We want to add a folding camera drone to the range: a small ready-to-fly quadcopter for beginners and teenagers, flown from a handheld transmitter with live video on a phone. It needs one camera looking forward for the picture and one looking down so it can hold its place. People will carry it in a jacket pocket or school bag, so folded, with its propellers still on, it has to fit in 190 x 160 x 65 mm. All-up mass must stay under 250 g, which keeps it in the lightest drone class. It flies indoors and in the garden on still days, never in rain, and it will land hard on wooden floors.

Plan on a 3.7 V supply, about 25 W average in flight and 11.4 minutes (0.19 h) a charge. The battery has to come out without tools, with no more than 20 N of pull, and it must not go in upside down. It's charged outside the drone from a USB lead. Small motors wear out, so our repair desk must be able to change one with a screwdriver and no soldering. We'll sell clip-on propeller guards later; leave them somewhere to sit.

We expect 50,000 a year. We're a plastics moulder with our own presses and toolroom plus a small board line, and we buy in motors, cells and camera modules. Two real limits: our presses want nominal walls of 1 mm or more, and the toolroom can look after side slides on one small mould, not more. Final assembly is by hand with screwdrivers.

# The design

**What has to be lifted, and with what power**

With 1 mm walls I estimate 183 g ready to fly. That is 1.8 N, or 0.45 N a rotor. The box allows a rigid propeller of 144 mm. Its ideal hover power is T^1.5/√(2ρA) = 0.45^1.5/√(2 × 1.2 × 0.0163) = 1.5 W. It varies inversely with diameter, so a 100 mm propeller would need 44% more. At an assumed blade efficiency of 0.6 the shaft needs 2.5 W, which at an estimated 4,900 rpm is 4.9 mN m.

The rotor's top speed is 6,600 rpm. Thrust there would be 0.45 × (6600/4900)² = 0.8 N, and I use that as the flight load on every arm. Whether the motor holds that speed under load is to be tested.

**Getting four rotors into a bag**

Open, the front rotors stand 232 mm apart and the rear ones 186 mm. Front and rear axes on one side are 163 mm apart, which leaves 19 mm between the discs. Fixed arms would be 257 mm wide over the front pods alone, so the arms must fold.

Folding all four aft is the obvious scheme. From these pivots the rear pods would end 62.5 + 12.8 = 75 mm behind their axes, and the craft would be at least 214 mm long. Instead the rear arms fold forward beside the body, and the front arms fold aft outside them. The pods then lie staggered. With the blades laid fore and aft the folded craft measures about 166 x 145 x 59 mm. The propellers need no hinges of their own.

**A fold that stays open**

Each arm turns on an upright 7 mm journal between two cheeks, one in each body shell. A screw through the journal ties the cheeks together, so the fork cannot spread. Full thrust puts 0.8 × 62.5 = 50 N mm on the joint. Rings 15.4 mm across take it at the rim of the arm's root, not on the journal. With 0.1 mm of play on each face, the rotor can move up or down by about 0.2/15.4 × 62.5 = 0.8 mm.

A friction joint clamped by a screw would loosen with wear. I use an acetal leaf that clicks into notches in the root. The open notch has a 62° flank and should hold about 0.18 N m, to be tested. The rotor's reaction is at most 0.011 N m. The ends of the shoulder walls are the stops.

Each corner's arm has only its own two notches on the leaf's track, so it clicks only folded and open. The price is four different upper arm mouldings.

**Small motors, slow propellers**

An 8.5 x 20 mm coreless motor turning 53,000 rpm at 3.7 V gives about 3.7/5,550 = 0.67 mN m an ampere. Driving the propeller directly would take 4.9/0.67 = 7.3 A from a 3 A motor. One spur stage of 9 to 60 teeth, 6.67 to 1, brings that to 1.1 A before losses. At the rotor the drive is rated at 6 mN m, with an 11 mN m peak, against 4.9 in hover.

Module 0.3 teeth need a steady centre distance. One carrier therefore holds the motor and both shaft bushes, and one mould sets the 10.4 mm between them. It is glass-filled polyamide because it grips a warm motor. The 3 mm steel shaft runs in bought polymer bushes. At full speed it rubs at π × 3 × 110 = 1.04 m/s, so bush life needs a test.

**Power that pulls out at the tail**

25 W for 0.19 h is 4.75 Wh. A 1,300 mAh pouch holds 4.81 Wh and measures 30 x 48 x 9 mm. It lies flat in a cartridge with windows in its lid and room to swell. A battery door would add a part, so the cartridge closes the tail itself.

A tongue in the body's floor latches it. The barb has a 25° ramp going in and 50° coming out, for an estimated 9 N and 15 N. Bevels on the lid pass keys in the bay only the right way up. The protection board and the USB charging socket sit inside the cartridge.

**Cameras, boards and wires through the fold**

The forward camera sits in the chin behind a clear canopy, and the other looks down through the belly. A bought video module serves both. The flight board lies in the body under the power button and carries the radio, sensors and motor switches.

Each arm carries four wires: two 1.1 mm feeds for the motor and two thin ones for an arm light. They are gripped in the arm, pass round the pivot and are gripped again in the body, so the swing is taken by slack. They end on a small light board in the arm, and the motor's own leads plug into that board. Arms, lamps and video each have their own plug series, so an arm's lead cannot go into the lamps' or the video's socket.

**Shapes that suit a moulder**

At 50,000 a year nearly everything structural is moulded:
- **Shells, arms and cartridge:** ABS, with walls of 1.0 to 1.25 mm.
- **Canopy and gear covers:** polycarbonate, to pass light. The button is polycarbonate too.
- **Gears and detents:** acetal.
- **Propellers:** polypropylene, which bends when it hits furniture.

Most walls have about 1° of draft. Most edges of steps and notches in the shells, where mould halves shut against each other, lean 3°. Shells and arms part at one height, so the forks and wire passages open straight along the pull. Only the propeller cap needs slides, for its two snap legs. The shafts are cold-headed. Foot pads and the barometer's foam are cut from sheet.

**Building it and mending it**

Motor and bushes are pressed into the carrier, which is screwed up into the arm. Spindle, light board, lower half and gear cover follow from below. The belly goes onto the lower shell, then the flight board, the arms on their journals, the nose and the button. The upper shell comes down with the detents in it, and a ramp on each detent's nose leads it onto the arm's root. Propellers, caps and cartridge go on last, each propeller on the arm that carries its letter.

To change a motor, the repairer prises off the cap, removes the propeller and gear cover, draws the spindle down, lowers the light board, unplugs the motor from it and undoes two screws. The carrier comes out with the motor in it, and a spare goes in with its motor and bushes already pressed in.

**Check against the brief**

- **Folded size, 190 x 160 x 65 mm:** met, about 166 x 145 x 59 mm with the blades fore and aft. The larger cell may lengthen the tail by 36 mm at most.
- **Under 250 g:** met on an estimate of 183 g. My own budget was 162 g, so it is 21 g over that.
- **25 W and 11.4 minutes:** missed, and the draw is still to be measured. The full cell gives 4.81/25 = 11.5 minutes with no reserve, and the extra 21 g works against it. A larger cell must go in before release, sized from the measured draw plus a reserve for landing; the cartridge and the tail grow with it, by 41 g at most, because hovering at 183 × 6/4.9 = 224 g takes the drive's full rating.
- **Battery pull, 20 N at most:** to be tested; 15 N estimated for the latch alone, and the battery connector's grip adds to it. If the two together pass 20 N, the barb's 50° ramp must be eased before release. No tool is needed.
- **Battery only one way up:** met by the keys, which overlap the square corners of an upside-down cartridge by about 1 mm.
- **Charging outside the drone from a USB lead:** met, with the socket in the cartridge.
- **Forward and downward cameras:** both fitted; how well the craft holds its place is to be tested.
- **Transmitter and live video on a phone:** the craft has a radio and a Wi-Fi module for them; their range is to be tested.
- **Motor change with a screwdriver and no soldering:** met, with the ready-pressed carrier as the spare part.
- **Seats for guards:** met, with slots, 2.8 mm notches and wells 0.7 mm deep on each pod.
- **Walls of 1 mm:** met as nominal walls. Decorative lines in the belly leave 0.85 mm locally, blade edges are 0.8 mm, and the lamp hoods thin to 0.88 mm round the lamps and 0.45 mm at their lips.
- **Slides on one mould:** met; only the small cap's mould has them.
- **Final assembly by hand with screwdrivers:** met, with screws, plugs, snaps and tape. Motors, bushes, gears and detents are pressed into place beforehand, and the lamps and cameras are glued in.
- **Hard landings:** to be tested. The feet stand under the shoulders on 2 mm rubber pads.

The weak spots are these:
- Charging at 0.5 A keeps the small board cool but takes about three hours, and longer with the larger cell.
- The two hands of propeller fit any shaft, so they can be mixed up. One wrong propeller tips the craft over at take-off, so both blades of each propeller and the pod it belongs on carry the same raised letter, A or B. The letters show a wrong propeller but do not keep it off the shaft. This stays open: the two hands need drives that refuse each other's shafts, unless you accept letters alone, which I have still to ask.
- With hot parts at their limits the battery protection may trip at about 14 A, close to the 12.4 A peak. One motor blocked at 5 A, three at 3 A and 0.4 A for the electronics would make 14.4 A. A trip in the air drops the craft, so the controller holds the four motors together to 12 A and the total to 12.4 A, to be proved by a hot test.
- Pulling the cartridge is the only true isolation.

The larger cell is not in the model yet: it still has the 1,300 mAh cell, with the cartridge and tail sized for it.

design.py (build123d, millimetres) builds the pieces and their assembly, and ends with product, the parts list, where each made piece names the folder of its shop programs. Its other words: bodies: what moves as one, the first standing still; joins: how the copies of a body hold; joints: a tree, each at 0 in the pose drawn; holds_by: the pair that keeps a setting, or hand, or load; stops: copies that meet at the end of a range; couples: gears, screws, belts and cables; followers: pushed along until they touch; cables: drawn only; order: each copy with the way it comes from, and how far; show: about six seconds of the product at work; comes_out: pulls right out; bends: pressed aside as the other moves; limbs: a latch, tab or flap that bends as part of its piece; yearly: how many are made in a year; spec: the ratings, loads, sizes and flows of such a product; drives: what moves each axis; balances: it walks, flies, swims or balances. Part 1 of 3:

FILE: design.py
"""Folding dual-camera quadcopter, drawn folded. The nose points to -y, the craft's left side is +x."""
import math
from functools import cache

from build123d import *


# ---------------------------------------------------------------- mouldings and screws
WALL, THICK_WALL, SHELL_WALL = 1.0, 1.1, 1.25
DRAFT = 1.0  # degrees
SLOPE = math.tan(math.radians(DRAFT))
SHUT_OFF = 3.0  # degrees, on the edges of steps and notches, where the halves of a mould shut on each other
SHUT_SLOPE = math.tan(math.radians(SHUT_OFF))
WALL_FILLET, RIB_FILLET, PEG_FILLET = 0.5, 0.3, 0.2  # inside corners of walls and bosses, roots of ribs, roots of pegs and low steps
SEAM = 23.4  # where the shells, and the halves of each arm, meet
PLAY = 0.2  # between mouldings that slide
LEAD_IN = 0.4  # chamfer on journals, pegs and bores
SMALL = dict(d=1.4, length=5, pilot=1.0, clear=1.6, well=3.0, boss=3.2)  # thread-forming screw of arms, boards and cartridge
LARGE = dict(d=1.7, length=6, pilot=1.22, clear=1.9, well=3.6, boss=3.6)  # thread-forming screw of the body

# ---------------------------------------------------------------- fuselage
NOSE_Y, NOSE_HALF, NOSE_LEAN = -90.2, 16.8, 2.4
CHEEK, WAIST, HIP, RUMP = (30.2, -71.6), (24.3, -19.5), (23.5, 44), (14.6, 51)  # corners in plan
ROOF = [(-92, 16.3, 36.8, 0.2), (-68, 15.9, 40.1, 0.38), (-44, 15.5, 42.2, 0.66), (-20, 15.1, 43.2, 1.0),
        (4, 14.8, 43.4, 1.05), (28, 14.5, 42.7, 1.05), (52, 14.1, 41.1, 1.05)]  # y, half width and height of the crown, fall of the bevels
CROWN = max(section[2] for section in ROOF)
RUMP_FACET = [(44, 42.4), (53, 38.4)]
PANEL_Y, PANEL_WIDE, PANEL_DEEP = -35.3, 0.5, 0.15  # panel line over the crown
KEEL = 19.3  # underside of the fuselage
JAW = [(-95, 25.8), (-70, KEEL)]  # the underside rises to the nose
FASCIA_END = -73
FASCIA_TOP, FASCIA_FOOT = [(-95, 35.15), (-88.4, 35.15), (FASCIA_END, 33.7)], [(-95, 26.2), (-87.9, 26.2), (FASCIA_END, 21.6)]
FASCIA_HEEL = (FASCIA_END + (FASCIA_TOP[-1][1] - SEAM) * SHUT_SLOPE, SEAM)  # its ends lean
GATE_PIN, GATE_PIN_D = (25.3, -72, 26), 1.6  # behind the fascia: its tip takes the gate's vestige, clear of both shells
LAMP_X, LAMP_Y, LAMP_Z, HOOD_SIDE = 22.7, -86.3, 30, 5.4
LAMP_D, LAMP_FLANGE, LAMP_SEAT_Y, LAMP_FUNNEL = 3.0, 3.8, -82, 4.5  # 3 mm LED
TAIL_HALF, TAIL_Y, MOUTH_Y, TAIL_TOP, TAIL_BEVEL = 17.7, 64, 57.5, 36.8, (14, 34.2)
BUTTON_Y, BUTTON_Z, BUTTON_TILT, BUTTON_SIZE = -55.2, 41.3, 4.8, (10, 21.4)
SHELL_SCREWS = [(24, -67), (20.8, -26.5)]
SHELL_SEAT = 27.4

# ---------------------------------------------------------------- shoulders and folds
FRONT_PIVOT, REAR_PIVOT, SHOULDER_R = (57.5, -58.5), (39, 49), 11.8
FRONT_SHOULDER = [(15, -56.5, 3.5), (*FRONT_PIVOT, SHOULDER_R), (15, -19.1, 3.5)]
REAR_SHOULDER = [(15, 15.6, 3.5), (*REAR_PIVOT, SHOULDER_R), (15, 47.1, 3.5)]
SHOULDER_FOOT, SHOULDER_TOP, SHOULDER_EDGE = 15.9, 31.8, 2.0
SHOULDER_FALL = [(-60, 0), (-40, 0.5), (-18, 2.2)]  # the front shoulder's top falls toward the waist
FORK_LOW, FORK_HIGH = 18.5, 28.9
JOURNAL, JOURNAL_TOP, THRUST_RING = 7.0, 27.6, (13.4, 15.4)
PIVOT_WELL, VENT_D, VENT_OFF = 4.6, 1.8, (-5.8, -1.7)
FRONT_FOLDED, FRONT_OPEN, REAR_FOLDED, REAR_OPEN = 88, -21, -90.7, 30.3  # headings of the left arms
FRONT_NOTCH, REAR_NOTCH = 105, -119.5  # the notch that holds each arm folded, from the arm's heading
NOTCH_DEEP, NOTCH_FOOT = 0.9, 25  # cut down past the detent's nose
HOLD_FLANK, EASY_FLANK, BACK_FLANK = 62, 35, 50  # slopes from the rim: an arm is held open by 0.18 N m, and folded by 0.14
RIM_MARK = (100, 1.3, 0.6, 27)  # a nick in the front roots, off the detent's track: angle, radius, depth, foot
LEAF_FOOT, LEAF_TOP, LEAF_TIP, LEAF_HEEL, LEAF_PRELOAD = 24.2, 29.8, 1.1, 2.4, 0.3  # tapered detent
LEAF_PEGS, LEAF_PEG, PEG_LONG, LEAF_EYE = [(10, 16), (9.2, 20.8)], 3, 4.2, 4.9
NOSE_R, NOSE_HIGH, NOSE_RAMP = 0.7, 3.2, (0.5, 0.6)  # the ramp leads the nose in as the shell is closed
STOP_AT, STOP_D = (6.5, 7.95), 2.8  # post behind the stop, along and across the open arm
FEET, FOOT_TOP_D, FOOT_D, PAD_D, PAD_THICK = [(43.5, -51.6), (28, 41)], 12, 10, 8, 2

# ---------------------------------------------------------------- belly, cameras and boards
BELLY_HALF, BELLY_FRONT, BELLY_REAR, BELLY_FOOT, BELLY_DRAFT, BELLY_RISE = 17, -73.8, 50, 9.2, 4, [(27, 9.2), (52, 17.6)]
KEEL_HALF = BELLY_HALF + WALL_FILLET  # the cover's rim lies between the rounded roots of the shoulders
BELLY_SCREWS = [(12.6, -68.3), (11.5, 21)]
DOME_Y, DOME_Z, DOME_R = -74, 21.4, 12.5
CHIN_CHEEK, CHIN_TOP, CHIN_STEP, CHIN_FOOT = (13, -75, 1.6, 4.4), 17.2, (10.4, -65.5), BELLY_FOOT + 1
LENS_Z, BEZEL_Y, BEZEL_SIZE, BEZEL_LONG, BEZEL_WING = 17.2, -76.6, (12, 11), 7, 9
CAMERA_SIDE, CAMERA_DEEP, BARREL_D, BARREL_LONG = 8.5, 4, 6, 2
FLOW_AT = (-8, -1)  # bottom camera
BELLY_SEAM = [(13.4, -63), (13.4, -23), (15.8, -19)]  # panel line along the underside
BELLY_VENTS = [(0, -17, 6, 1.6), *((0, y, 8, 1.6) for y in (9, 13, 17, 21, 25)), *((s * 13.4, y, 1.6, 8) for s in (1, -1) for y in (-29, -47))]
VIDEO_Y, VIDEO_Z, VIDEO_SIZE, VIDEO_HOLES = -38, 15, (25, 38, 0.8), [(-9.5, -16), (9.5, 16)]
FLEX_SOCKETS, VIDEO_PLUG = [(1, -16, 11, 4, 1.2), (-3, 16, 11, 4, 1.2)], (-10, 3, 3.5, 8, 2.6)  # x, y, width, length, height
BOARD_Y, BOARD_Z, BOARD_SIZE = -36, 24.7, (35, 56, 0.8)  # flight board
BOARD_TOP = BOARD_Z + BOARD_SIZE[2]
BOARD_HOLES = [(x, y) for x in (-14.6, 14.6) for y in (-24.8, 24.8)]
SOCKET_X, SOCKET_FRONT_Y, SOCKET_REAR_Y = 14.6, -51, -21
EH = dict(pitch=2.5, end=2.5, wide=3.8, body=6, high=8.1, way=1.4, sunk=1.4)  # JST EH, arms and motors
ZH = dict(pitch=1.5, end=1.5, wide=3.5, body=4.5, high=5.6, way=0.9, sunk=1)  # JST ZH, nose lamps
PICO = dict(pitch=1.25, end=1.5, wide=3.2, body=4.2, high=5.2, way=0.8, sunk=1)  # Molex PicoBlade, video board
SIDE_SOCKET_Y = -36  # lamps on the left, video board on the right
BAROMETER_AT, AERIAL_PAD = (6, -43), (-3.9, -20.2)
FOAM_SIZE, FOAM_SQUEEZE = (6, 6, 5), 0.3  # its taped face is on top; its bare, open face presses on the barometer
FOAM_Z = BOARD_TOP - FOAM_SQUEEZE
SWITCH_HIGH, SWITCH_TRAVEL, PLUNGER_D = 14, 0.25, 3.5  # 6 x 6 tactile switch
BLADE_PITCH, BLADE_Z, PLUG_SIZE = 4, 2.3, (9, 5.5, 4.6)  # battery connector

# ---------------------------------------------------------------- battery cartridge
PACK_FRONT, PACK_HALF, PACK_FOOT, PACK_TOP, TRAY_WALL = -6, 16.2, KEEL + WALL + PLAY, 33, 1.05
PACK_SPLIT, PACK_SEAT, GRIP_Y = BOARD_TOP, BOARD_TOP + 1.8, MOUTH_Y + 0.05
PACK_FRONT_SCREW, PACK_REAR_SCREW = (9.5, -1.3), (11.6, 61.3)
PACK_WINDOWS = [(0, 47.6, 23, 10.6), (-7.3, 25.6, 9.5, 19), (7.3, 25.6, 9.5, 19)]
PACK_PANEL, PANEL_SUNK = (0, 7.8, 24.5, 5), 0.4  # closed, as it lies over the board
PACK_NOSE, PACK_BEVEL = (0.8, 1.5), 2.2  # lead-in of the nose; the lid's bevels pass the bay's keys only the right way up
SPIGOT_D, SPIGOT_HIGH = 3, 0.7  # the tray's bosses locate the board and the lid
CELL_SIZE, CELL_Y, CELL_Z = (30, 48, 9), 34.4, PACK_FOOT + TRAY_WALL  # 903048 pouch, flat on the floor with 1.4 above it to swell
CELL_FRONT = CELL_Y - CELL_SIZE[1] / 2
GUARD_Y, GUARD_SIZE, USB_Y = 2.5, (29.6, 14.6, 1.0), 5.1  # protection board
GUARD_Z, GUARD_HOLE = PACK_SPLIT - GUARD_SIZE[2], SPIGOT_D + PLAY
TAB_X, TAB_SIZE, THERMISTOR_PAD = 6, (5, 5, 0.2), (-0.2, -0.2)  # the cell's tabs are soldered under the board

# ---------------------------------------------------------------- battery bay
FLOOR, CHEEK_FLOOR = KEEL + WALL, SHOULDER_FOOT + WALL
RAIL_X, RAIL_THICK, RAIL_TOP, RAIL_TALL = PACK_HALF + PLAY, 1.1, 27, (-5, 46)  # the rails part the bay from the looms
GUIDE_X, GUIDES, GUIDE_RAMP = 13, [(-3, 5), (47, 57)], (6, 2.2)  # roof guides, each ramped toward the mouth
KEY_Y, KEY_PLAY = 56.3, 0.3
LATCH_HALF, LATCH_ROOT, LATCH_THICK, LATCH_BAR, LATCH_LIFT = 8, -12, 1.5, (7, 2.6), 5.5  # a tongue in the floor, on a bar between the rails
BARB_HALF, BARB_Y, BARB_HIGH = 6, 2, 1.3
BARB_IN, BARB_OUT = 25, 50  # ramps: it clicks in with 9 N and pulls out with 15 N
BARB_CREST = BARB_Y + BARB_HIGH / math.tan(math.radians(BARB_OUT))
BARB_TOE = BARB_CREST + 0.4 + BARB_HIGH / math.tan(math.radians(BARB_IN))

# ---------------------------------------------------------------- arm: origin on the fold axis, x along the arm
ARM, BEAM_HALF, ROOT_R, POD_R, FLARE_X = 62.5, 7.5, 8.5, 12.8, 47
ARM_FOOT, ARM_TOP, RIDGE, DECK = 19.3, 28.6, 30.7, 29.8
PROW, PROW_TOP, PROW_DIMPLE = 21.7, 23.4, ([(22.2, -4), (23.2, 0), (22.2, 4)], 0.9)
COVER_X, COVER_FOOT = 33.5, 18.0
RAMP = [(32.4, 0, 2), (46, 11, 18), (47.5, -13.2, -6), (57.5, -9.2, 1.6), (61.6, -9.6, 1.6)]
RAMP_SIDE, RAMP_TOP, RAMP_BLEND = [(29, 30.5), (38, 35.5), (48, 37.5)], 37.5, 0.5
HOOD_TOP, HOOD_FRONT, TOWER_R, TOWER_TOP = 46.5, (39, 44.6), 5.5, 47
GUARD_SLOT, GUARD_NOTCH, GUARD_WELL = (55.2, 4.2), (65.2, 2.8), (2.8, 0.7)  # seats of the optional propeller guard
ARM_SCREWS, ARM_SEAT, LIGHT_SCREW, LIGHT_SEAT = (13, 28), 20.7, 38.2, 21.25
BRACE, BRACE_LONG, BRACE_ANGLE, BRACE_FOOT = 1.5, 17.7, 50, 22.95
PIVOT_SLEEVE, SLEEVE_FOOT = JOURNAL + 2 * PLAY + 2 * WALL - 0.2, 20.9
FEED_WIRE, MOTOR_WIRE, THIN_WIRE = 1.1, 0.8, 0.6  # over the insulation: AWG 22, the motor's own leads, AWG 30
LOOM_Z, LOOM_R, LANE_Y, GRIP_X, GRIP_GAP = 21.8, 5.5, 3.8, 20.5, 1.6  # the loom is pressed into two slots of the upper half
LOOM_RIBS, CLIP_GAP = (94, 142), 1.4  # ribs that keep it round the pivot's sleeve, and the slots that grip it in the body
FRONT_CLIP, WAIST_CLIP_X, WAIST_CLIPS = (32, -55), 20.2, (11, -3)
EAR_R, EAR_ANGLE, EAR_D, EAR_TOP = 12.2, 52, 4.9, 20.8
EARS = [(ARM + EAR_R * math.cos(math.radians(EAR_ANGLE)), s * EAR_R * math.sin(math.radians(EAR_ANGLE))) for s in (1, -1)]
CARRIER_SCREWS, CARRIER_Z = [(65.8, 7.9), (65.8, -7.9)], 23.7
LIGHT_X, LIGHT_Z, LIGHT_SIZE, LIGHT_PEG = 40, 22.3, (14, 10, 0.8), 34.8
LIGHT_BACK = LIGHT_Z + LIGHT_SIZE[2]
PAD_X, PAD_Y, MOTOR_PLUG_X = {"light": -2.1, "feed": 0.2}, 3.5, 4.2  # pairs of terminals on the light board, plus on +y, and the motor's socket

# ---------------------------------------------------------------- rotor drive
MODULE, PINION_TEETH, GEAR_TEETH, SHIFT, BACKLASH = 0.3, 9, 60, 0.3, 0.03
MOTOR_X = ARM - MODULE * (PINION_TEETH + GEAR_TEETH) / 2 - 0.05
MOTOR_D, MOTOR_LONG, MOTOR_SHAFT, MOTOR_OUT, MOTOR_Z = 8.5, 20, 1.0, 5, CARRIER_Z + WALL  # 8520 coreless motor
SLEEVE_TOP, MOTOR_SEAT, PINION_Z, PINION_WIDE = 31.5, 8.44, 19.7, 3
GEAR_Z, GEAR_WIDE, GEAR_HUB = 20, 2, 2.8
SHAFT_D, SHAFT_HEAD, SHAFT_HEX, HEX_Z, SHAFT_TOP = 3, (4.6, 0.7), 2.6, 49, 52
BUSH_D, BUSH_LONG, BUSH_FLANGE = 4.5, 2.25, (7.5, 0.75)  # flanged bush GFM-0304-03, for an H7 bore
TUBE_D, TUBE_BORE, TUBE_TOP = 6.5, 4.0, TOWER_TOP - BUSH_FLANGE[1]
SEAT_DEEP, SHAFT_CHAMFER = BUSH_LONG + 0.35, 0.3

# ---------------------------------------------------------------- propeller
HEIGHT, PROP_D, HUB_D, HUB_FOOT, HUB_TOP, NECK_D, CAP_D, CAP_SEAT = 59, 144, 10.8, 49.5, 54.3, 5.4, 9.3, 8.8
NECK_FOOT = TOWER_TOP + 0.3  # the rotor has 0.45 of end float
LEG_Y, LEG_WIDE, LEG_THICK, LEG_TAPER = 4.2, 2.4, 1, 5.5  # the cap's two legs pass through the hub and catch under it
BARB, LEG_IN, LEG_OUT, PRY_NOTCH = 0.3, 30, 55, (3, 0.6)
BLADE = [(3, 3.7, 52, 22, 2.8), (8, 5.0, 52, 21, 1.7), (14, 6.9, 51.8, 20, 1.4), (20, 8.8, 51.6, 19, 1.3), (26, 9.6, 51.5, 18, 1.3),
         (34, 9.1, 51.5, 17, 1.2), (44, 8.0, 51.7, 16, 1.15), (54, 6.9, 52, 15, 1.1), (63, 5.9, 52.25, 14, 1.05), (69, 5.3, 52.4, 13.4, 1.0),
         (PROP_D / 2 + 0.5, 4.9, 52.5, 13, 1.0)]  # radius, half chord in plan, height, angle, thickness
BLADE_CAMBER, BLADE_CORNER = 0.05, 2
BLADE_EDGE = 0.8  # blunt enough to fill
PROP_HEADINGS = (87.5, 87, 87.5, 88)


# ================================================================ sketches and repeated features
def polar(r, angle, about=(0, 0)):
    return about[0] + r * math.cos(math.radians(angle)), about[1] + r * math.sin(math.radians(angle))


def both(spots):
    """Places on the left side, and their twins on the right."""
    return [(s * x, y) for x, y in spots for s in (1, -1)]


def mirrored(corners):
    return [(-c[0], *c[1:]) for c in reversed(corners)]


def about_y(corners):
    """A whole outline from its +x half."""
    return [*corners, *mirrored([c for c in corners if c[0]])]


def about_x(corners):
    """A whole outline from its -y half."""
    return [*corners, *((c[0], -c[1], *c[2:]) for c in reversed(corners) if c[1])]


def oblong(x, y, wide, long, r=0):
    return [(x + i * (wide / 2 - r), y + j * (long / 2 - r), *([r] if r else [])) for i, j in ((-1, -1), (1, -1), (1, 1), (-1, 1))]


def beside(corners, by):
    """A line in plan, shifted to its right."""
    ways = [(Vector(b) - Vector(a)).normalized() for a, b in zip(corners, corners[1:])]
    normals = [Vector(w.Y, -w.X) for w in (ways[0], *ways, ways[-1])]
    return [tuple(Vector(c) + (a + b) * (by / (1 + a.dot(b))))[:2] for c, a, b in zip(corners, normals, normals[1:])]


def widened(corners, by):
    """An anticlockwise outline, each side moved out by its own amount."""
    ways = [(Vector(b) - Vector(a)).normalized() for a, b in zip(corners, corners[1:] + corners[:1])]
    sides = [(Vector(w.Y, -w.X), out) for w, out in zip(ways, by)]
    shifts = [(a * (p - q * a.dot(b)) + b * (q - p * a.dot(b))) / (1 - a.dot(b) ** 2) for (a, p), (b, q) in zip(sides[-1:] + sides, sides)]
    return [tuple(Vector(c) + shift)[:2] for c, shift in zip(corners, shifts)]


def tangent_heading(a, b):
    """Where the tangent from one circle (x, y, r) to the next faces."""
    return math.degrees(math.atan2(b[1] - a[1], b[0] - a[0]) - math.acos((a[2] - b[2]) / math.dist(a[:2], b[:2])))


def outline(corners, inset=0):
    """A face inside anticlockwise corners: sharp ones (x, y), or circles (x, y, r) joined by tangents, r < 0 for a hollow."""
    count = len(corners)
    if len(corners[0]) == 2:
        ways = [(Vector(corners[(k + 1) % count]) - Vector(corners[k])).normalized() for k in range(count)]
        normals = [Vector(-w.Y, w.X) for w in ways]
        return Face(Wire.make_polygon([Vector(c) + (normals[k - 1] + normals[k]) * (inset / (1 + normals[k - 1].dot(normals[k]))) for k, c in enumerate(corners)]))
    circles = [((x, y), r - inset) for x, y, r in corners]
    if count == 1:
        return Face(Wire.make_circle(circles[0][1], Plane(circles[0][0])))
    pairs = list(zip(circles, circles[1:] + circles[:1]))
    normals = [tangent_heading((*a, ra), (*b, rb)) for (a, ra), (b, rb) in pairs]
    edges = []
    for k, ((a, ra), (b, rb)) in enumerate(pairs):
        turn = (normals[k] - normals[k - 1]) % 360 - (360 if ra < 0 else 0)
        edges.append(Edge.make_three_point_arc(*(polar(ra, normals[k - 1] + turn * t, a) for t in (0, 0.5, 1))))
        edges.append(Edge.make_line(polar(ra, normals[k], a), polar(rb, normals[k], b)))
    return Face(Wire(edges))


def layers(corners, *levels):
    """The outline at each (height, inset)."""
    return [outline(corners, inset).moved(Location((0, 0, z))) for z, inset in levels]


def drafted(corners, root, tip, inset=0, draft=DRAFT, mode=Mode.ADD):
    """A wall, rib or pocket that narrows from its root to its tip."""
    loft(layers(corners, (root, inset), (tip, inset + abs(tip - root) * math.tan(math.radians(draft)))), ruled=True, mode=mode)


def posts(spots, d, root, tip, draft=DRAFT, mode=Mode.ADD):
    """Round posts, d across at their tips."""
    high, wide = abs(tip - root), d / 2 + abs(tip - root) * math.tan(math.radians(draft))
    with Locations(*((x, y, (root + tip) / 2) for x, y in spots)):
        if draft:
            Cone(*((wide, d / 2) if tip > root else (d / 2, wide)), high, mode=mode)
        else:
            Cylinder(d / 2, high, mode=mode)


def holes(spots, d, mouth, end, draft=0):
    """Cored holes, d across at their ends."""
    posts(spots, d, mouth, end, draft, Mode.SUBTRACT)


def pegs(spots, d, root, tip, draft=DRAFT, lead=LEAD_IN):
    """Posts with chamfered tips."""
    wide = d / 2 + abs(tip - root) * math.tan(math.radians(draft))
    for spot in spots:
        turned([(0, root), (wide, root), (d / 2, tip - math.copysign(lead, tip - root)), (d / 2 - lead, tip), (0, tip)], spot)


def countersinks(spots, d, mouth, way, lead=LEAD_IN):
    """Lead-ins of holes that run up (way 1) or down (-1) from their mouths."""
    holes(spots, d - 0.2, mouth, mouth + way * (lead + 0.1), 45)


def pilots(spots, screw, mouth, end):
    holes(spots, screw["pilot"], mouth, end, 0.7)


def creases(part, low, high=None, where=lambda at: True, way=1):
    """The edges at one height, or between two, whose faces meet at 60 degrees or more: inside corners (way 1) or outside ones (-1)."""
    sides, found = {}, []
    for face in part.faces():
        for edge in face.edges():
            sides.setdefault(edge, []).append(face)
    for edge, faces in sides.items():
        if len(faces) == 2 and all(low - 0.01 < (edge @ t).Z < (high or low) + 0.01 for t in (0, 0.5, 1)) and where(edge @ 0.5):
            a, b = (face.normal_at(edge @ 0.5) for face in faces)
            if a.dot(b) < 0.5 and way * a.cross(edge % 0.5).dot(b) > 0:
                found.append(edge)
    return found


def near(spots, reach):
    """A filter for what lies within reach of some places in plan."""
    return lambda at: any(math.dist((at.X, at.Y), spot) < reach for spot in spots)


def across(points, plane=Plane.YZ, half=150, mode=Mode.SUBTRACT):
    """A side profile, taken right across the piece."""
    extrude(plane * outline(points), half, both=True, mode=mode)


def turned(points, at=(0, 0), mode=Mode.ADD):
    """A profile of (radius, height), revolved about an upright axis."""
    revolve(Plane((*at, 0), (1, 0, 0), (0, -1, 0)) * outline(points), Axis((*at, 0), (0, 0, 1)), mode=mode)


def below(line, drop=0):
    """The side profile under a line."""
    return [(line[0][0], -20), (line[-1][0], -20), *((u, z - drop) for u, z in reversed(line))]


def above(line, lift=0):
    return [*((u, z + lift) for u, z in line), (line[-1][0], 80), (line[0][0], 80)]


def under_arc(arc, ends, drop=0):
    """The side profile under a three-point arc that runs on level to both ends."""
    a, b, c = [(u, z - drop) for u, z in arc]
    rim = [c, (ends[1], c[1]), (ends[1], 0), (ends[0], 0), (ends[0], a[1]), a]
    return Face(Wire([Edge.make_three_point_arc(a, b, c), *(Edge.make_line(p, q) for p, q in zip(rim, rim[1:]))]))


LETTER_HIGH = 0.3
LETTERS = {"A": [about_y([(0.69, -1.2), (0.95, -2), (1.7, -2), (0.4, 2)]), about_y([(0.5, -0.6), (0, 0.92)])],
           "B": [about_x([(-1.5, -2), (0.9, -2), (1.5, -1.4), (1.5, -0.35), (1.15, 0)]), oblong(0, -0.85, 1.6, 1), oblong(0, 0.85, 1.6, 1)]}  # edge, then eyes


def letter(name, x, root, tip):
    """A letter that matches a propeller to its arm. Its top faces +x."""
    edge, *eyes = [[(x + v, -u) for u, v in corners] for corners in LETTERS[name]]
    with BuildPart() as part:
        drafted(edge, root, tip)
        for eye in eyes:
            drafted(eye, root - 1, tip + 1, draft=-DRAFT, mode=Mode.SUBTRACT)
    return part.part


# ================================================================ body
# name, side, pivot, heading folded, heading open, the notch that holds it folded, hand of its propeller
ARMS = [(f"{end} {side}", s, (s * pivot[0], pivot[1]), 90 + s * (folded - 90), 90 + s * (opened - 90), s * notch, "A" if (end == "front") == (s > 0) else "B")
        for end, pivot, folded, opened, notch in (("front", FRONT_PIVOT, FRONT_FOLDED, FRONT_OPEN, FRONT_NOTCH), ("rear", REAR_PIVOT, REAR_FOLDED, REAR_OPEN, REAR_NOTCH))
        for side, s in (("left", 1), ("right", -1))]
PIVOTS = [arm[2] for arm in ARMS]
STOPS = [polar(STOP_AT[1], opened + math.copysign(90, opened - folded), polar(STOP_AT[0], opened, pivot)) for _, _, pivot, folded, opened, _, _ in ARMS]
NOSE_SEAT = ROOT_R - NOTCH_DEEP + NOSE_R  # centre of the detent's nose in a notch
NOSE_FREE, LEAF_X = NOSE_SEAT - LEAF_PRELOAD, ROOT_R + 0.05 + LEAF_TIP / 2  # as moulded, and the middle of its leaf


def detent_place(pivot, folded, notch):
    """The leaf runs from its nose toward the folded arm."""
    return Location((*pivot, (LEAF_FOOT + LEAF_TOP) / 2), folded + notch) * Rotation(180 * (notch > 0), 0, 0)


PEG_PAIRS = [[tuple((detent_place(pivot, folded, notch) * Pos(*peg)).position)[:2] for peg in LEAF_PEGS] for _, _, pivot, folded, _, notch, _ in ARMS]


def plan(nose_y):
    return about_y([(NOSE_HALF, nose_y), CHEEK, WAIST, HIP, RUMP])


def lean(z, inset, way=1):
    """A level of a wall that has its draft from the seam: way 1 above it, -1 below."""
    return z, inset + way * (z - SEAM) * SLOPE


@cache
def roof(inset):
    with BuildPart() as part:
        sections = []
        for y, half, z, fall in ROOF:
            half, z = half - inset * (math.hypot(1, fall) - 1) / fall, z - inset
            sections.append(Plane.XZ.offset(-y) * outline(about_y([(33, 10), (33, z - fall * (33 - half)), (half, z)])))
        loft(sections)
    return part.part


@cache
def shoulder_top(corners, inset, falls):
    top = SHOULDER_TOP - inset
    with BuildPart() as part:
        loft(layers(corners, lean(SEAM - inset, inset), lean(top - SHOULDER_EDGE + 0.7 * inset, inset), lean(top + 0.1 * falls, SHOULDER_EDGE + 0.3 * inset)), ruled=True)
        if falls:
            extrude(Plane.YZ * under_arc([(y, top - fall) for y, fall in SHOULDER_FALL], (-80, -10)), 80, both=True, mode=Mode.INTERSECT)
    return part.part


@cache
def upper_form(inset):
    """Outside of the upper shell; with an inset, the room inside it."""
    with BuildPart() as tail:
        loft(layers(oblong(0, (40 + TAIL_Y + 3 * inset) / 2, 2 * TAIL_HALF, TAIL_Y + 3 * inset - 40), lean(SEAM - inset, inset), lean(40, inset)), ruled=True)
        edge = (2 * TAIL_HALF - TAIL_BEVEL[0], 2 * TAIL_BEVEL[1] - TAIL_TOP)
        extrude(Plane.XZ * outline(about_y([(edge[0], 10), edge, (TAIL_BEVEL[0], TAIL_TOP)]), 1.1 * inset), 80, both=True, mode=Mode.INTERSECT)
    with BuildPart() as part:
        loft(layers(plan(NOSE_Y), lean(SEAM - inset, inset), lean(46, inset)), ruled=True)
        add(roof(inset), mode=Mode.INTERSECT)
        across(above([(40, RUMP_FACET[0][1] + 2), *RUMP_FACET], -1.1 * inset))
        add(tail.part)
        for corners, falls in ((FRONT_SHOULDER, True), (REAR_SHOULDER, False)):
            add([shoulder_top(tuple(c), inset, falls) for c in (corners, mirrored(corners))])
    return part.part


@cache
def lower_form(inset):
    """Outside of the lower shell; with an inset, the room inside it."""
    foot = SHOULDER_FOOT + inset
    with BuildPart() as part:
        loft(layers(plan(NOSE_Y + NOSE_LEAN), lean(28 + inset, inset, -1), lean(KEEL + inset, inset, -1)), ruled=True)
        across(below([*JAW, (JAW[1][0] + 5, KEEL - 1.3)], -1.03 * inset))
        loft(layers(oblong(0, (40 + MOUTH_Y + 3 * inset) / 2, 2 * TAIL_HALF, MOUTH_Y + 3 * inset - 40), lean(25 + inset, inset, -1), lean(KEEL + inset, inset, -1)), ruled=True)
        for corners in (FRONT_SHOULDER, REAR_SHOULDER, mirrored(FRONT_SHOULDER), mirrored(REAR_SHOULDER)):
            loft(layers(corners, lean(26 + inset, inset, -1), lean(foot + SHOULDER_EDGE - 0.6 * inset, inset, -1), lean(foot, SHOULDER_EDGE + 0.4 * inset, -1)), ruled=True)
        across(about_y([(KEEL_HALF + 0.2 + inset, 10), (KEEL_HALF + inset, KEEL + inset)]), Plane.XZ, 68)  # the belly cover lies between the shoulders
    return part.part


def forks(root, tip, mode=Mode.SUBTRACT):
    """The room that the arms sweep. The ends of the shoulders' walls are their stops; the open arm's stop has the draft of the arm's side."""
    half, rim = BEAM_HALF + 0.03 - abs(tip - SEAM) * SLOPE, SHOULDER_R - WALL + 0.1
    for _, _, pivot, folded, opened, _, _ in ARMS:
        way = 1 if opened > folded else -1
        rest, stop = polar(half, folded - way * 90, pivot), polar(half, opened + way * 90, pivot)
        square = opened + way * math.degrees(math.asin(half / rim))  # the round wall ends square
        corners = [pivot, rest, polar(28, folded, rest), polar(34, (folded + opened) / 2, pivot), polar(28, square, pivot), polar(rim, square, pivot), stop]
        slopes = [SLOPE, *[SHUT_SLOPE] * 4, SLOPE, SLOPE]
        if way < 0:
            corners, slopes = [pivot, *corners[:0:-1]], slopes[::-1]
        mouth = widened(corners, [abs(tip - root) * slope for slope in slopes])
        loft([*layers(mouth, (root, 0)), *layers(corners, (tip, 0))], ruled=True, mode=mode)


def thrust_rings(root, tip):
    """They bear on the rim of each arm's root and take its tilt."""
    bore, rim, lean_out = THRUST_RING[0] / 2, THRUST_RING[1] / 2, abs(tip - root) * SLOPE
    for pivot in PIVOTS:
        turned([(bore - lean_out, root), (rim + lean_out, root), (rim, tip), (bore, tip)], pivot)


def mouth_end(y, top):
    """The side profile aft of a leaning end of the tail's walls."""
    return [(y - (top - SHOULDER_FOOT) * SHUT_SLOPE, SHOULDER_FOOT), (100, SHOULDER_FOOT), (100, top), (y, top)]


UPPER_RIM = [(-120, FASCIA_TOP[0][1]), *FASCIA_TOP, FASCIA_HEEL, (100, SEAM)]
GRIP_NOTCH = mouth_end(MOUTH_Y + PLAY, PACK_TOP + PLAY)  # the tail's hood reaches over the cartridge's grip
LOWER_RIM = [(-120, FASCIA_FOOT[0][1]), *FASCIA_FOOT, FASCIA_HEEL, (100, SEAM)]


def button_outline(grow=0):
    return Face(Wire([Edge.make_ellipse(BUTTON_SIZE[1] / 2 + grow, BUTTON_SIZE[0] / 2 + grow)])).rotate(Axis.Z, 90)


def bevel(y0, y1, out):
    """All that lies beyond the cartridge's two bevels, moved out by so much."""
    reach = PACK_HALF + PACK_TOP - PACK_BEVEL + out * math.sqrt(2)
    for s in (1, -1):
        across([(s * 11, reach - 11), (s * 20, reach - 20), (s * 20, reach - 11)], Plane.XZ.offset(-(y0 + y1) / 2), (y1 - y0) / 2, Mode.ADD)


@cache
def make_upper_shell():
    ceiling = PACK_TOP + PLAY
    with BuildPart() as guides:  # over the cartridge
        run, rise = GUIDE_RAMP
        for first, last in GUIDES:
            for x in (GUIDE_X, -GUIDE_X):
                drafted(oblong(x, (first + last + run) / 2, SHELL_WALL, last + run - first), ceiling, 45, draft=-0.7)
            across([(last, ceiling), (last + run + 0.5, ceiling), (last + run + 0.5, ceiling + rise)])
    with BuildPart() as keys:  # they stop a cartridge that is upside down
        bevel(KEY_Y - SHELL_WALL / 2, KEY_Y + SHELL_WALL / 2, KEY_PLAY)
        for s in (1, -1):
            drafted(oblong(s * (GUIDE_X + PACK_HALF) / 2, KEY_Y, PACK_HALF - GUIDE_X, SHELL_WALL), ceiling, TAIL_TOP, draft=0)
    with BuildPart() as inner:
        add([guides.part, keys.part])
        posts(both(SHELL_SCREWS), LARGE["boss"], 42, SHELL_SEAT + WALL)
        thrust_rings(32, ARM_TOP + PLAY / 2)
        pegs(PIVOTS, JOURNAL - 0.1, 32, JOURNAL_TOP, 0.7)
        for pair in PEG_PAIRS:
            drafted([(*peg, LEAF_EYE / 2) for peg in pair], LEAF_TOP, 42, draft=-DRAFT)  # the detent is pressed up against this pad
            pegs(pair, LEAF_PEG, LEAF_TOP, LEAF_TOP - PEG_LONG, 0)
        for size in ((FOAM_SIZE[0] - 0.8, THICK_WALL), (THICK_WALL, FOAM_SIZE[1] - 0.8)):  # the barometer's foam is taped to this cross
            drafted(oblong(*BAROMETER_AT, *size), FOAM_Z + FOAM_SIZE[2], 45, draft=-0.6)
    with BuildPart() as stop_posts:
        posts(STOPS, STOP_D, SHOULDER_TOP, SEAM, 0.7)
        add(upper_form(WALL / 2), mode=Mode.INTERSECT)
    with BuildPart() as panel_line:
        ridge, end = (15.3, PANEL_Y), (WAIST[0] + 1, WAIST[1] + 1.5)
        line = [*mirrored([ridge, end]), ridge, end]
        drafted([*((x, y - PANEL_WIDE / 2 * (1 + (abs(x) > 20) * 2)) for x, y in line), *((x, y + PANEL_WIDE / 2) for x, y in reversed(line))], 33, 46, draft=0)
        add(roof(PANEL_DEEP), mode=Mode.SUBTRACT)
    with BuildPart() as part:
        add(upper_form(0))
        add(upper_form(SHELL_WALL), mode=Mode.SUBTRACT)
        add(stop_posts.part)
        for x, y in both([(CHEEK[0] - 2.4, FASCIA_END + 0.65)]):  # the fascia's ends bear on these ribs
            drafted(oblong(x, y, 1.6, 1.8), SEAM, FASCIA_TOP[-1][1] + 0.6, draft=-0.6)
        across(below(UPPER_RIM))
        across(GRIP_NOTCH, half=TAIL_HALF + 2)
        drafted(oblong(0, TAIL_Y + 0.75, 3 * TAIL_HALF, 2), PACK_TOP, TAIL_TOP + 1, draft=0, mode=Mode.SUBTRACT)  # the hood ends square
        forks(SEAM - 3, FORK_HIGH)
        add(inner.part & upper_form(WALL / 2))
        fillet(creases(part, LEAF_TOP + 0.1, SHOULDER_TOP, near(PIVOTS, JOURNAL / 2 + 1)), WALL_FILLET)
        fillet(creases(part, LEAF_TOP + 0.1, SHOULDER_TOP, near(PIVOTS, ROOT_R)), RIB_FILLET)
        roots = part.edges().filter_by(GeomType.BSPLINE).filter_by(lambda edge: edge.is_closed and near(both(SHELL_SCREWS), LARGE["boss"])(edge @ 0.5))
        fillet(roots, WALL_FILLET)
        fillet(creases(part, FOAM_Z, CROWN, near([BAROMETER_AT], FOAM_SIZE[0])), RIB_FILLET)
        fillet(creases(part, TAIL_TOP, CROWN, near(both([(GUIDE_X, GUIDES[0][1])]), 2 * GUIDE_RAMP[0])), RIB_FILLET)
        fillet(creases(part, LEAF_TOP, where=near(sum(PEG_PAIRS, []), LEAF_PEG)), PEG_FILLET)
        fillet(creases(part, LEAF_TOP, CROWN, near(sum(PEG_PAIRS[2:], []), LEAF_EYE)), RIB_FILLET)
        fillet(creases(part, ceiling, CROWN, near([(0, RUMP[1])], WALL + SHELL_WALL)), WALL_FILLET)
        fillet(creases(part, ceiling, FASCIA_TOP[0][1] + WALL, near([(0, NOSE_Y)], WALL + SHELL_WALL)), RIB_FILLET)
        add(panel_line.part, mode=Mode.SUBTRACT)
        pilots(both(SHELL_SCREWS), LARGE, SHELL_SEAT + WALL - 0.1, SHELL_SEAT + LARGE["length"] + 1.8)
        holes(PIVOTS, PIVOT_WELL, 33, JOURNAL_TOP + WALL, DRAFT)
        holes(PIVOTS, LARGE["clear"], 30, 27)
        holes(both([(FRONT_PIVOT[0] + VENT_OFF[0], FRONT_PIVOT[1] + VENT_OFF[1])]), VENT_D, 33, 30)
        extrude(button_outline(PLAY).moved(Location((0, BUTTON_Y, 37))), 8, mode=Mode.SUBTRACT)
    return part.part


def foot_profile(inset):
    """A foot's outside, or the hollow inside it."""
    top = SHOULDER_FOOT + 0.5 + inset
    return [(0, PAD_THICK + inset), (FOOT_D / 2 - 0.7 - 0.4 * inset, PAD_THICK + inset), (FOOT_D / 2 - inset, PAD_THICK + 0.7 + 0.4 * inset), (FOOT_TOP_D / 2 - inset, top), (0, top)]


FLOOR_WINDOWS = [oblong(0, -71.5, BEZEL_SIZE[0] + 1.4, 12, 1), oblong(0, -38, 22, 38, 3), oblong(0, LATCH_ROOT + 14, 24, 28, 1.5), oblong(0, 35, 22, 18, 3)]


def on_wall(a, b, share):
    """A place at the seam on the straight wall between two circles, its x pointing outward."""
    heading = tangent_heading(a, b)
    start, end = (Vector(polar(r, heading, (x, y))) for x, y, r in (a, b))
    return Location(start + (end - start) * share, heading)


FINGERS = [on_wall(*FRONT_SHOULDER[:2], 0.5), on_wall(*REAR_SHOULDER[1:], 0.65), *(on_wall((*WAIST, 0), (*HIP, 0), (y - WAIST[1]) / (HIP[1] - WAIST[1])) for y in WAIST_CLIPS)]


def finger():
    """A rib inside the lower shell's wall. Its tip stands above the seam and locates the upper shell."""
    face, back = -SHELL_WALL - 0.1, -SHELL_WALL - 1.6
    tip = lambda x, z: outline(oblong((x + back) / 2, 0, x - back, WALL)).moved(Location((0, 0, z)))
    with BuildPart() as part:
        drafted(oblong((back - WALL / 2) / 2, 0, -back - WALL / 2, WALL), SEAM, SHOULDER_FOOT, draft=-0.6)
        loft([tip(face, SEAM), tip(face, SEAM + 1), tip(face - 0.6, SEAM + 1.8)], ruled=True)
    return part.part


@cache
def make_lower_shell():
    floor, cheek = KEEL + WALL / 2, SHOULDER_FOOT + WALL / 2
    board_posts = [(x, BOARD_Y + y) for x, y in BOARD_HOLES]
    bar_y, latch_foot = LATCH_ROOT - LATCH_BAR[0] / 2, FLOOR - LATCH_THICK
    with BuildPart() as rails:
        first, last, outer = LATCH_ROOT - LATCH_BAR[0], MOUTH_Y - 0.3, RAIL_X + RAIL_THICK
        drafted([(RAIL_X, first), (outer, first), (outer, last), (RAIL_X + 0.6, last), (RAIL_X, last - 4)], floor, RAIL_TOP, draft=0.7)
        across(above([(first - 1, SEAM), (RAIL_TALL[0] - 3, SEAM), (RAIL_TALL[0], RAIL_TOP + 0.1), (RAIL_TALL[1], RAIL_TOP + 0.1), (RAIL_TALL[1] + 3, SEAM), (last + 1, SEAM)]))
        mirror(about=Plane.YZ)
    with BuildPart() as fittings:  # fingers and loom clips of the left side
        drafted(oblong(RAIL_X - 0.4, board_posts[-1][1], 1.8, 2.4), floor, SEAM - 0.2, draft=0)
        add([at * finger() for at in FINGERS])
        drafted(oblong(*FRONT_CLIP, WALL, CLIP_GAP + 2.6), SEAM, cheek, draft=-0.6)
        drafted(oblong(*FRONT_CLIP, 3, CLIP_GAP), LOOM_Z - FEED_WIRE - 0.1, SEAM + 1, draft=0, mode=Mode.SUBTRACT)
        for y in WAIST_CLIPS:
            drafted(oblong(WAIST_CLIP_X - 0.8, y, 2 * (WAIST_CLIP_X - RAIL_X - 1.3), WALL), SEAM, floor, draft=-0.6)
            drafted(oblong(WAIST_CLIP_X, y, CLIP_GAP, 3), LOOM_Z - FEED_WIRE - 0.1, SEAM + 1, draft=0, mode=Mode.SUBTRACT)
        add(lower_form(WALL / 2), mode=Mode.INTERSECT)
        mirror(about=Plane.YZ)
    with BuildPart() as stop_posts:
        posts(STOPS, STOP_D, SHOULDER_FOOT, SEAM, 0.7)
        add(lower_form(WALL / 2), mode=Mode.INTERSECT)
    with BuildPart() as room:
        add(lower_form(WALL))
        fillet(creases(room, CHEEK_FLOOR, way=-1), WALL_FILLET)
        fillet(creases(room, FLOOR, JAW[0][1], lambda at: at.Y < HIP[1], -1), WALL_FILLET)
    with BuildPart() as part:
        add(lower_form(0))
        fillet(creases(part, KEEL, where=lambda at: abs(at.X) < KEEL_HALF + PLAY), WALL_FILLET)
        add(room.part, mode=Mode.SUBTRACT)
        across(above(LOWER_RIM))
        across(mouth_end(MOUTH_Y, SEAM), half=TAIL_HALF + 2)
        add(rails.part)
        fillet(creases(part, FLOOR, where=lambda at: abs(abs(at.X) - RAIL_X) < RIB_FILLET and at.Y > LATCH_ROOT), RIB_FILLET)
        fillet(creases(part, FLOOR, where=lambda at: abs(abs(at.X) - RAIL_X - RAIL_THICK) < PLAY), RIB_FILLET)
        for spot in both(FEET):
            turned(foot_profile(0), spot)
            turned(foot_profile(WALL), spot, Mode.SUBTRACT)
        fillet(creases(part, SHOULDER_FOOT), WALL_FILLET)  # the feet take the landings
        add(stop_posts.part)
        forks(SEAM + 3, FORK_LOW)
        # journals, each with its thrust ring and ribs out to the cheek's rim and the open arm's stop
        pegs(PIVOTS, JOURNAL - 0.1, cheek, JOURNAL_TOP, 0.7)
        fillet(creases(part, CHEEK_FLOOR, where=near(PIVOTS, JOURNAL)), WALL_FILLET)
        thrust_rings(cheek, ARM_FOOT - PLAY / 2)
        fillet(creases(part, CHEEK_FLOOR, where=near(PIVOTS, ROOT_R)), RIB_FILLET)
        for _, s, pivot, folded, opened, _, _ in ARMS:
            for heading in ((folded + opened) / 2 - s * 20, opened + math.copysign(52, opened - folded), opened + math.copysign(85, opened - folded)):
                rib = [polar(0.45, heading + turn, polar(r, heading, pivot)) for r, turn in ((3, -90), (10.2, -90), (10.2, 90), (3, 90))]
                drafted(rib, cheek + 0.3, FORK_LOW - 0.1, draft=0)
        holes(PIVOTS, 4.2, SHOULDER_FOOT - 1, 22.4, DRAFT)
        pilots(PIVOTS, LARGE, JOURNAL_TOP + 1, 22)
        keepers = [pair[1] for pair in PEG_PAIRS]  # they keep the detents on their pegs
        posts(keepers, LEAF_PEG + 1, cheek, LEAF_FOOT, 0.7)
        fillet(creases(part, CHEEK_FLOOR, FLOOR, near(keepers[:2], LEAF_PEG)), RIB_FILLET)
        holes(keepers, LEAF_PEG - 1, LEAF_FOOT + 1, cheek + 1.5, 0.7)
        # screw wells and board posts
        for spot, foot in zip(SHELL_SCREWS, (floor, cheek)):
            posts(both([spot]), LARGE["well"] + 2 * WALL, foot, SHELL_SEAT + WALL)
            holes(both([spot]), LARGE["well"], foot - WALL, SHELL_SEAT, DRAFT)
        holes(both(SHELL_SCREWS), LARGE["clear"], SHELL_SEAT - 1, SHELL_SEAT + 2)
        posts(board_posts, SMALL["boss"] + 0.4, floor, BOARD_Z)
        fillet(creases(part, FLOOR, where=near(board_posts[::2], SMALL["boss"] - WALL)), RIB_FILLET)
        add(fittings.part)
        # posts of the belly cover
        posts(both(BELLY_SCREWS), LARGE["boss"] - 0.2, floor, CHIN_FOOT + WALL)
        fillet(creases(part, KEEL, where=near(both(BELLY_SCREWS[1:]), LARGE["boss"])), WALL_FILLET)
        pilots(both(BELLY_SCREWS), LARGE, BELLY_FOOT, BELLY_FOOT + LARGE["length"] + 3)
        for window in FLOOR_WINDOWS:
            drafted(window, KEEL - 1, SEAM, draft=0, mode=Mode.SUBTRACT)
        # the cartridge's latch, and the lead-in of its floor
        drafted(oblong(0, bar_y, 2 * RAIL_X + 1, LATCH_BAR[0]), floor, latch_foot + LATCH_BAR[1], draft=0)
        drafted(oblong(0, bar_y, 2 * (BELLY_HALF - WALL - 0.5), LATCH_BAR[0]), latch_foot, floor, draft=0)
        drafted(oblong(0, (LATCH_ROOT + BARB_TOE) / 2, 2 * LATCH_HALF, BARB_TOE - LATCH_ROOT), latch_foot, FLOOR, draft=0)
        fillet(creases(part, FLOOR, where=near([(0, LATCH_ROOT)], WALL)), WALL_FILLET)
        across([(BARB_Y, FLOOR), (BARB_TOE, FLOOR), (BARB_CREST + 0.4, FLOOR + BARB_HIGH), (BARB_CREST, FLOOR + BARB_HIGH)], half=BARB_HALF, mode=Mode.ADD)
        across([(MOUTH_Y - 1.2, FLOOR), (MOUTH_Y + 0.3, FLOOR - LEAD_IN), (MOUTH_Y + 0.3, FLOOR)], half=RAIL_X)
        pilots(board_posts, SMALL, BOARD_Z + 1, floor + 0.2)
    return part.part


def fascia_form(inset):
    with BuildPart() as part:
        low, high = FASCIA_FOOT[0][1], FASCIA_TOP[0][1]
        nose = lambda z: NOSE_Y + 0.2 + (NOSE_LEAN - 0.2) * (high - z) / (high - low)
        loft([outline(about_y([(NOSE_HALF, nose(z)), (CHEEK[0] - 0.15, CHEEK[1]), (CHEEK[0] - 0.15, -60 + 3 * inset)]), inset).moved(Location((0, 0, z))) for z in (20, 38)], ruled=True)
    return part.part


FASCIA_WINDOW = [*FASCIA_FOOT, FASCIA_HEEL, *reversed(FASCIA_TOP)]
TONGUE_HALF = 15.8  # two tongues lie behind the lips of the shells
TONGUES = [(NOSE_Y + 3.5, 25, 27.6), (NOSE_Y + 1.55, 33.5, 35.85)]  # front face, foot, top
LAMP_PLANE = Plane.XZ.offset(-LAMP_Y)  # its normal points forward


def lamp_hoods(inset, mode=Mode.ADD):
    for s in (1, -1):
        front, rear = oblong(s * LAMP_X, LAMP_Z, HOOD_SIDE, HOOD_SIDE, 1.2), oblong(s * LAMP_X, LAMP_Z - 0.3, HOOD_SIDE + 1.4, HOOD_SIDE + 1.6, 1.2)
        loft([LAMP_PLANE.offset(-inset) * outline(front, inset), LAMP_PLANE.offset(-12) * outline(rear, inset)], ruled=True, mode=mode)


@cache
def make_fascia():
    with BuildPart() as gate_pin:
        with BuildSketch(Plane(GATE_PIN, z_dir=(0, -1, 0))):
            Circle(GATE_PIN_D / 2)
        extrude(amount=8, taper=-DRAFT)
        add(fascia_form(WALL / 2), mode=Mode.INTERSECT)
    with BuildPart() as part:
        add(fascia_form(0))
        lamp_hoods(0)
        add(fascia_form(WALL), mode=Mode.SUBTRACT)
        for y, foot, top in TONGUES:
            drafted(oblong(0, y, 2 * TONGUE_HALF, 1.2), foot, top, draft=0)
        extrude(Plane.YZ * outline(FASCIA_WINDOW, 0.06), 50, both=True, mode=Mode.INTERSECT)
        for y, foot, top in TONGUES:
            drafted(oblong(0, y + WALL / 2, 2 * TONGUE_HALF, WALL), foot, top, draft=0)
        add(gate_pin.part)
        for s in (1, -1):
            seat = LAMP_SEAT_Y - LAMP_Y
            bore = [(0, 0.5), (0, -13), (LAMP_FLANGE / 2 + 0.3, -13), (LAMP_FLANGE / 2 + 0.1, -seat), (LAMP_D / 2 + 0.04, -seat), (LAMP_D / 2 + 0.04, -1.1), (LAMP_FUNNEL / 2, 0), (LAMP_FUNNEL / 2, 0.5)]
            revolve(outline([(s * LAMP_X + r, LAMP_Y - u) for r, u in bore]).moved(Location((0, 0, LAMP_Z))), Axis((s * LAMP_X, 0, LAMP_Z), (0, 1, 0)), mode=Mode.SUBTRACT)
    return part.part


BUTTON_PLANE = Plane((0, BUTTON_Y, BUTTON_Z), x_dir=(1, 0, 0)).rotated((BUTTON_TILT, 0, 0))
BUTTON_FLOAT = 0.5  # it sits on the switch's plunger, its flange this far under the crown
BUTTON_FLANGE = -SHELL_WALL - BUTTON_FLOAT


@cache
def make_power_button():
    def slab(grow, low, high, mode):
        section = button_outline(grow).moved(BUTTON_PLANE.offset(low).location)
        extrude(section, high - low, dir=(0, 0, 1), mode=mode)

    with BuildPart() as part:
        slab(0, BUTTON_FLANGE - 0.5, 0.15, Mode.ADD)
        chamfer(part.faces().sort_by(Axis.Z)[-1].edges(), 0.3)
        slab(1.2, BUTTON_FLANGE - WALL, BUTTON_FLANGE, Mode.ADD)
        slab(-1.1, -4, -1.05, Mode.SUBTRACT)
        seat = BOARD_TOP + SWITCH_HIGH  # its socket slips over the plunger before the shell is closed
        posts([(0, BUTTON_Y)], PLUNGER_D + 2.15, BUTTON_Z - 0.5, seat - 5, 0.6)
        holes([(0, BUTTON_Y)], PLUNGER_D + 0.08, seat - 5, seat, 0.6)
        countersinks([(0, BUTTON_Y)], PLUNGER_D + 0.15, seat - 5, 1, 0.3)
        with BuildSketch(BUTTON_PLANE.offset(-0.05)):
            Circle(3.4)
            Circle(2.6, mode=Mode.SUBTRACT)
        extrude(amount=1, mode=Mode.SUBTRACT)  # ring that the finger feels
    return part.part

@cache
def belly_form(inset):
    corners = oblong(0, (BELLY_FRONT + BELLY_REAR) / 2, 2 * BELLY_HALF, BELLY_REAR - BELLY_FRONT, 3)
    flare = math.tan(math.radians(BELLY_DRAFT))
    with BuildPart() as part:
        sections = []
        for z in (22 + inset, BELLY_FOOT + inset):
            side, end = (KEEL - z) * flare, (KEEL - z) * SLOPE
            sections += layers([(x - math.copysign(side, x), y - math.copysign(end, y), r) for x, y, r in corners], (z, inset))
        loft(sections, ruled=True)
        (y0, z0), (y1, z1) = BELLY_RISE
        across(below([(2 * y0 - y1, 2 * z0 - z1), (y1, z1)], -1.06 * inset))
        for x, y in both([(CHIN_STEP[0] + 6, CHIN_STEP[1] - 6)]):  # steps for the front screws' heads
            drafted(oblong(x, y, 12, 12, 2), BELLY_FOOT - 1, CHIN_FOOT + inset, -inset, mode=Mode.SUBTRACT)
    return part.part


BELLY_RIM = [(-120, JAW[0][1]), *JAW, (100, KEEL)]
CANOPY_EAR, EAR_NECK = KEEL - 1.1, (12.1, 2.1)


def chin_notches(mode=Mode.SUBTRACT):
    """For the camera's bezel, and for the canopy's ears."""
    drafted(oblong(0, BELLY_FRONT, BEZEL_SIZE[0], 2.6), LENS_Z - BEZEL_SIZE[1] / 2 - 0.05, 23, draft=-SHUT_OFF, mode=mode)
    for s in (1, -1):
        drafted(oblong(s * EAR_NECK[0], BELLY_FRONT, EAR_NECK[1] + 2 * PLAY, 5), CANOPY_EAR, 23, draft=-SHUT_OFF, mode=mode)


@cache
def make_belly_cover():
    floor, wing = BELLY_FOOT + WALL / 2, BELLY_FRONT + WALL + 0.25
    video_posts = [(x, VIDEO_Y + y) for x, y in VIDEO_HOLES]
    with BuildPart() as part:
        add(belly_form(0))
        add(belly_form(WALL), mode=Mode.SUBTRACT)
        across(above(BELLY_RIM))
        for s in (1, -1):
            drafted(oblong(s * CHIN_CHEEK[0], *CHIN_CHEEK[1:]), CHIN_TOP, CHIN_FOOT + 0.1)  # cheeks beside the canopy
            drafted(oblong(s * 7.8, wing + 2.8, 1.3, 3), floor, 16)  # behind the bezel's wings
        chin_notches()
        # seats of the screws, the video board and the bottom camera
        posts(both(BELLY_SCREWS[1:]), LARGE["boss"] + 0.8, floor, CHIN_FOOT + WALL, 0)
        holes(both(BELLY_SCREWS), LARGE["clear"], BELLY_FOOT - 1, KEEL)
        posts([*video_posts, *((-x, y) for x, y in video_posts)], SMALL["boss"], floor, VIDEO_Z)
        pilots(video_posts, SMALL, VIDEO_Z + 0.1, BELLY_FOOT + WALL)
        drafted(oblong(*FLOW_AT, CAMERA_SIDE + 2.9, CAMERA_SIDE + 2.9), floor, BELLY_FOOT + 3.8)
        drafted(oblong(*FLOW_AT, CAMERA_SIDE + 0.2, CAMERA_SIDE + 0.2), BELLY_FOOT + BARREL_LONG, 16, draft=0, mode=Mode.SUBTRACT)
        holes([FLOW_AT], BARREL_D + 0.2, BELLY_FOOT - 1, 14)
        extrude([outline(oblong(*vent, 0.7)).moved(Location((0, 0, BELLY_FOOT - 1))) for vent in BELLY_VENTS], 1.2 + WALL, mode=Mode.SUBTRACT)
        for line in (BELLY_SEAM, mirrored(BELLY_SEAM)):
            drafted([*beside(line, PANEL_WIDE / 2), *reversed(beside(line, -PANEL_WIDE / 2))], BELLY_FOOT - 1, BELLY_FOOT + PANEL_DEEP, draft=0, mode=Mode.SUBTRACT)
    return part.part


def dome(inset, mode=Mode.ADD):
    """A bowl: a sphere's underside, with a drafted rim."""
    r, edge = DOME_R - inset, -2 * DRAFT
    rim = polar(r, edge, (0, DOME_Z))
    top = [rim, (rim[0] + 10 * SLOPE, rim[1] + 5), (0, rim[1] + 5), (0, DOME_Z - r)]
    section = Face(Wire([Edge.make_three_point_arc(top[-1], polar(r, -45, (0, DOME_Z)), rim), *(Edge.make_line(p, q) for p, q in zip(top, top[1:]))]))
    revolve(Plane((0, DOME_Y, 0), (0, 1, 0), (1, 0, 0)) * section, Axis((0, DOME_Y, 0), (0, 0, 1)), mode=mode)


DOME_BACK = [(DOME_Y - FLOOR * SHUT_SLOPE, 0), (-50, 0), (-50, 30), (DOME_Y + (30 - FLOOR) * SHUT_SLOPE, 30)]


@cache
def make_canopy():
    with BuildPart() as part:
        dome(0)
        dome(1.05, Mode.SUBTRACT)
        across(above(BELLY_RIM, -0.1))
        across(DOME_BACK)
        for x, y in both(BELLY_SCREWS[:1]):
            drafted(oblong(math.copysign(EAR_NECK[0], x), (DOME_Y + y) / 2 - 2, EAR_NECK[1], y - DOME_Y), CANOPY_EAR, KEEL - 0.05, draft=0)
        posts(both(BELLY_SCREWS[:1]), 5.9, CANOPY_EAR, KEEL - 0.05, 0)
        holes(both(BELLY_SCREWS[:1]), LARGE["boss"] + 0.25, CANOPY_EAR - 1, KEEL)
    return part.part


@cache
def make_camera_bezel():
    """Origin in the middle of its front face, z pointing aft."""
    wing = BELLY_FRONT + WALL + 0.25 - BEZEL_Y
    with BuildPart() as part:
        drafted(oblong(0, 0, *BEZEL_SIZE, 2), wing + WALL, 0)
        drafted(oblong(0, (LENS_Z - KEEL + BEZEL_SIZE[1] / 2) / 2 - 0.1, 2 * BEZEL_WING, KEEL - LENS_Z + BEZEL_SIZE[1] / 2 - 0.3), wing, wing + WALL, draft=0)
        drafted(oblong(0, 0, CAMERA_SIDE + 0.2, CAMERA_SIDE + 0.2), BARREL_LONG, BEZEL_LONG, draft=0, mode=Mode.SUBTRACT)
        turned([(0, -1), (BARREL_D / 2 + 0.9, -1), (BARREL_D / 2 + 0.9, 0), (BARREL_D / 2 + 0.1, 0.8), (BARREL_D / 2 + 0.1, 3), (0, 3)], mode=Mode.SUBTRACT)
    return part.part


@cache
def make_detent():
    """Origin on the fold axis. The nose lies in a notch of the arm's root."""
    half, (back, ramp) = (LEAF_TOP - LEAF_FOOT) / 2, NOSE_RAMP
    nose = lambda z, shift: outline([(NOSE_FREE + shift, 0, NOSE_R), (LEAF_X, -0.8, 0.3), (LEAF_X, 0.8, 0.3)]).moved(Location((0, 0, z)))
    with BuildPart() as part:
        for tip in (half, -half):
            drafted([(LEAF_X, -0.9, LEAF_TIP / 2), (*LEAF_PEGS[0], LEAF_HEEL / 2)], 0, tip, draft=0.6)
            drafted([(*peg, LEAF_EYE / 2) for peg in LEAF_PEGS], 0, tip, draft=0.6)
        loft([nose(-NOSE_HIGH / 2, back), nose(ramp - NOSE_HIGH / 2, 0), nose(NOSE_HIGH / 2 - ramp, 0), nose(NOSE_HIGH / 2, back)], ruled=True)
        for way in (1, -1):
            holes(LEAF_PEGS, LEAF_PEG - 0.1, way * half, 0, 0.1)
            countersinks(LEAF_PEGS, LEAF_PEG - 0.1, way * half, -way, 0.3)
    return part.part


def make_foot_pad():
    with BuildPart() as part:
        with BuildSketch():
            Circle(PAD_D / 2)
        extrude(amount=PAD_THICK)
    return part.part


def make_barometer_foam():
    with BuildPart() as part:
        with BuildSketch():
            RectangleRounded(*FOAM_SIZE[:2], 1)
        extrude(amount=FOAM_SIZE[2])
    return part.part


# ================================================================ arm
ARM_PLAN = about_x([(0, 0, ROOT_R), (5.3, -BEAM_HALF - 3, -3), (FLARE_X - 2, -BEAM_HALF - 12, -12), (ARM, 0, POD_R)])
HOOD_PLAN = about_x([(42.4, 0, 3), (MOTOR_X, -0.05, 5.7), (60, 0, 4.6)])
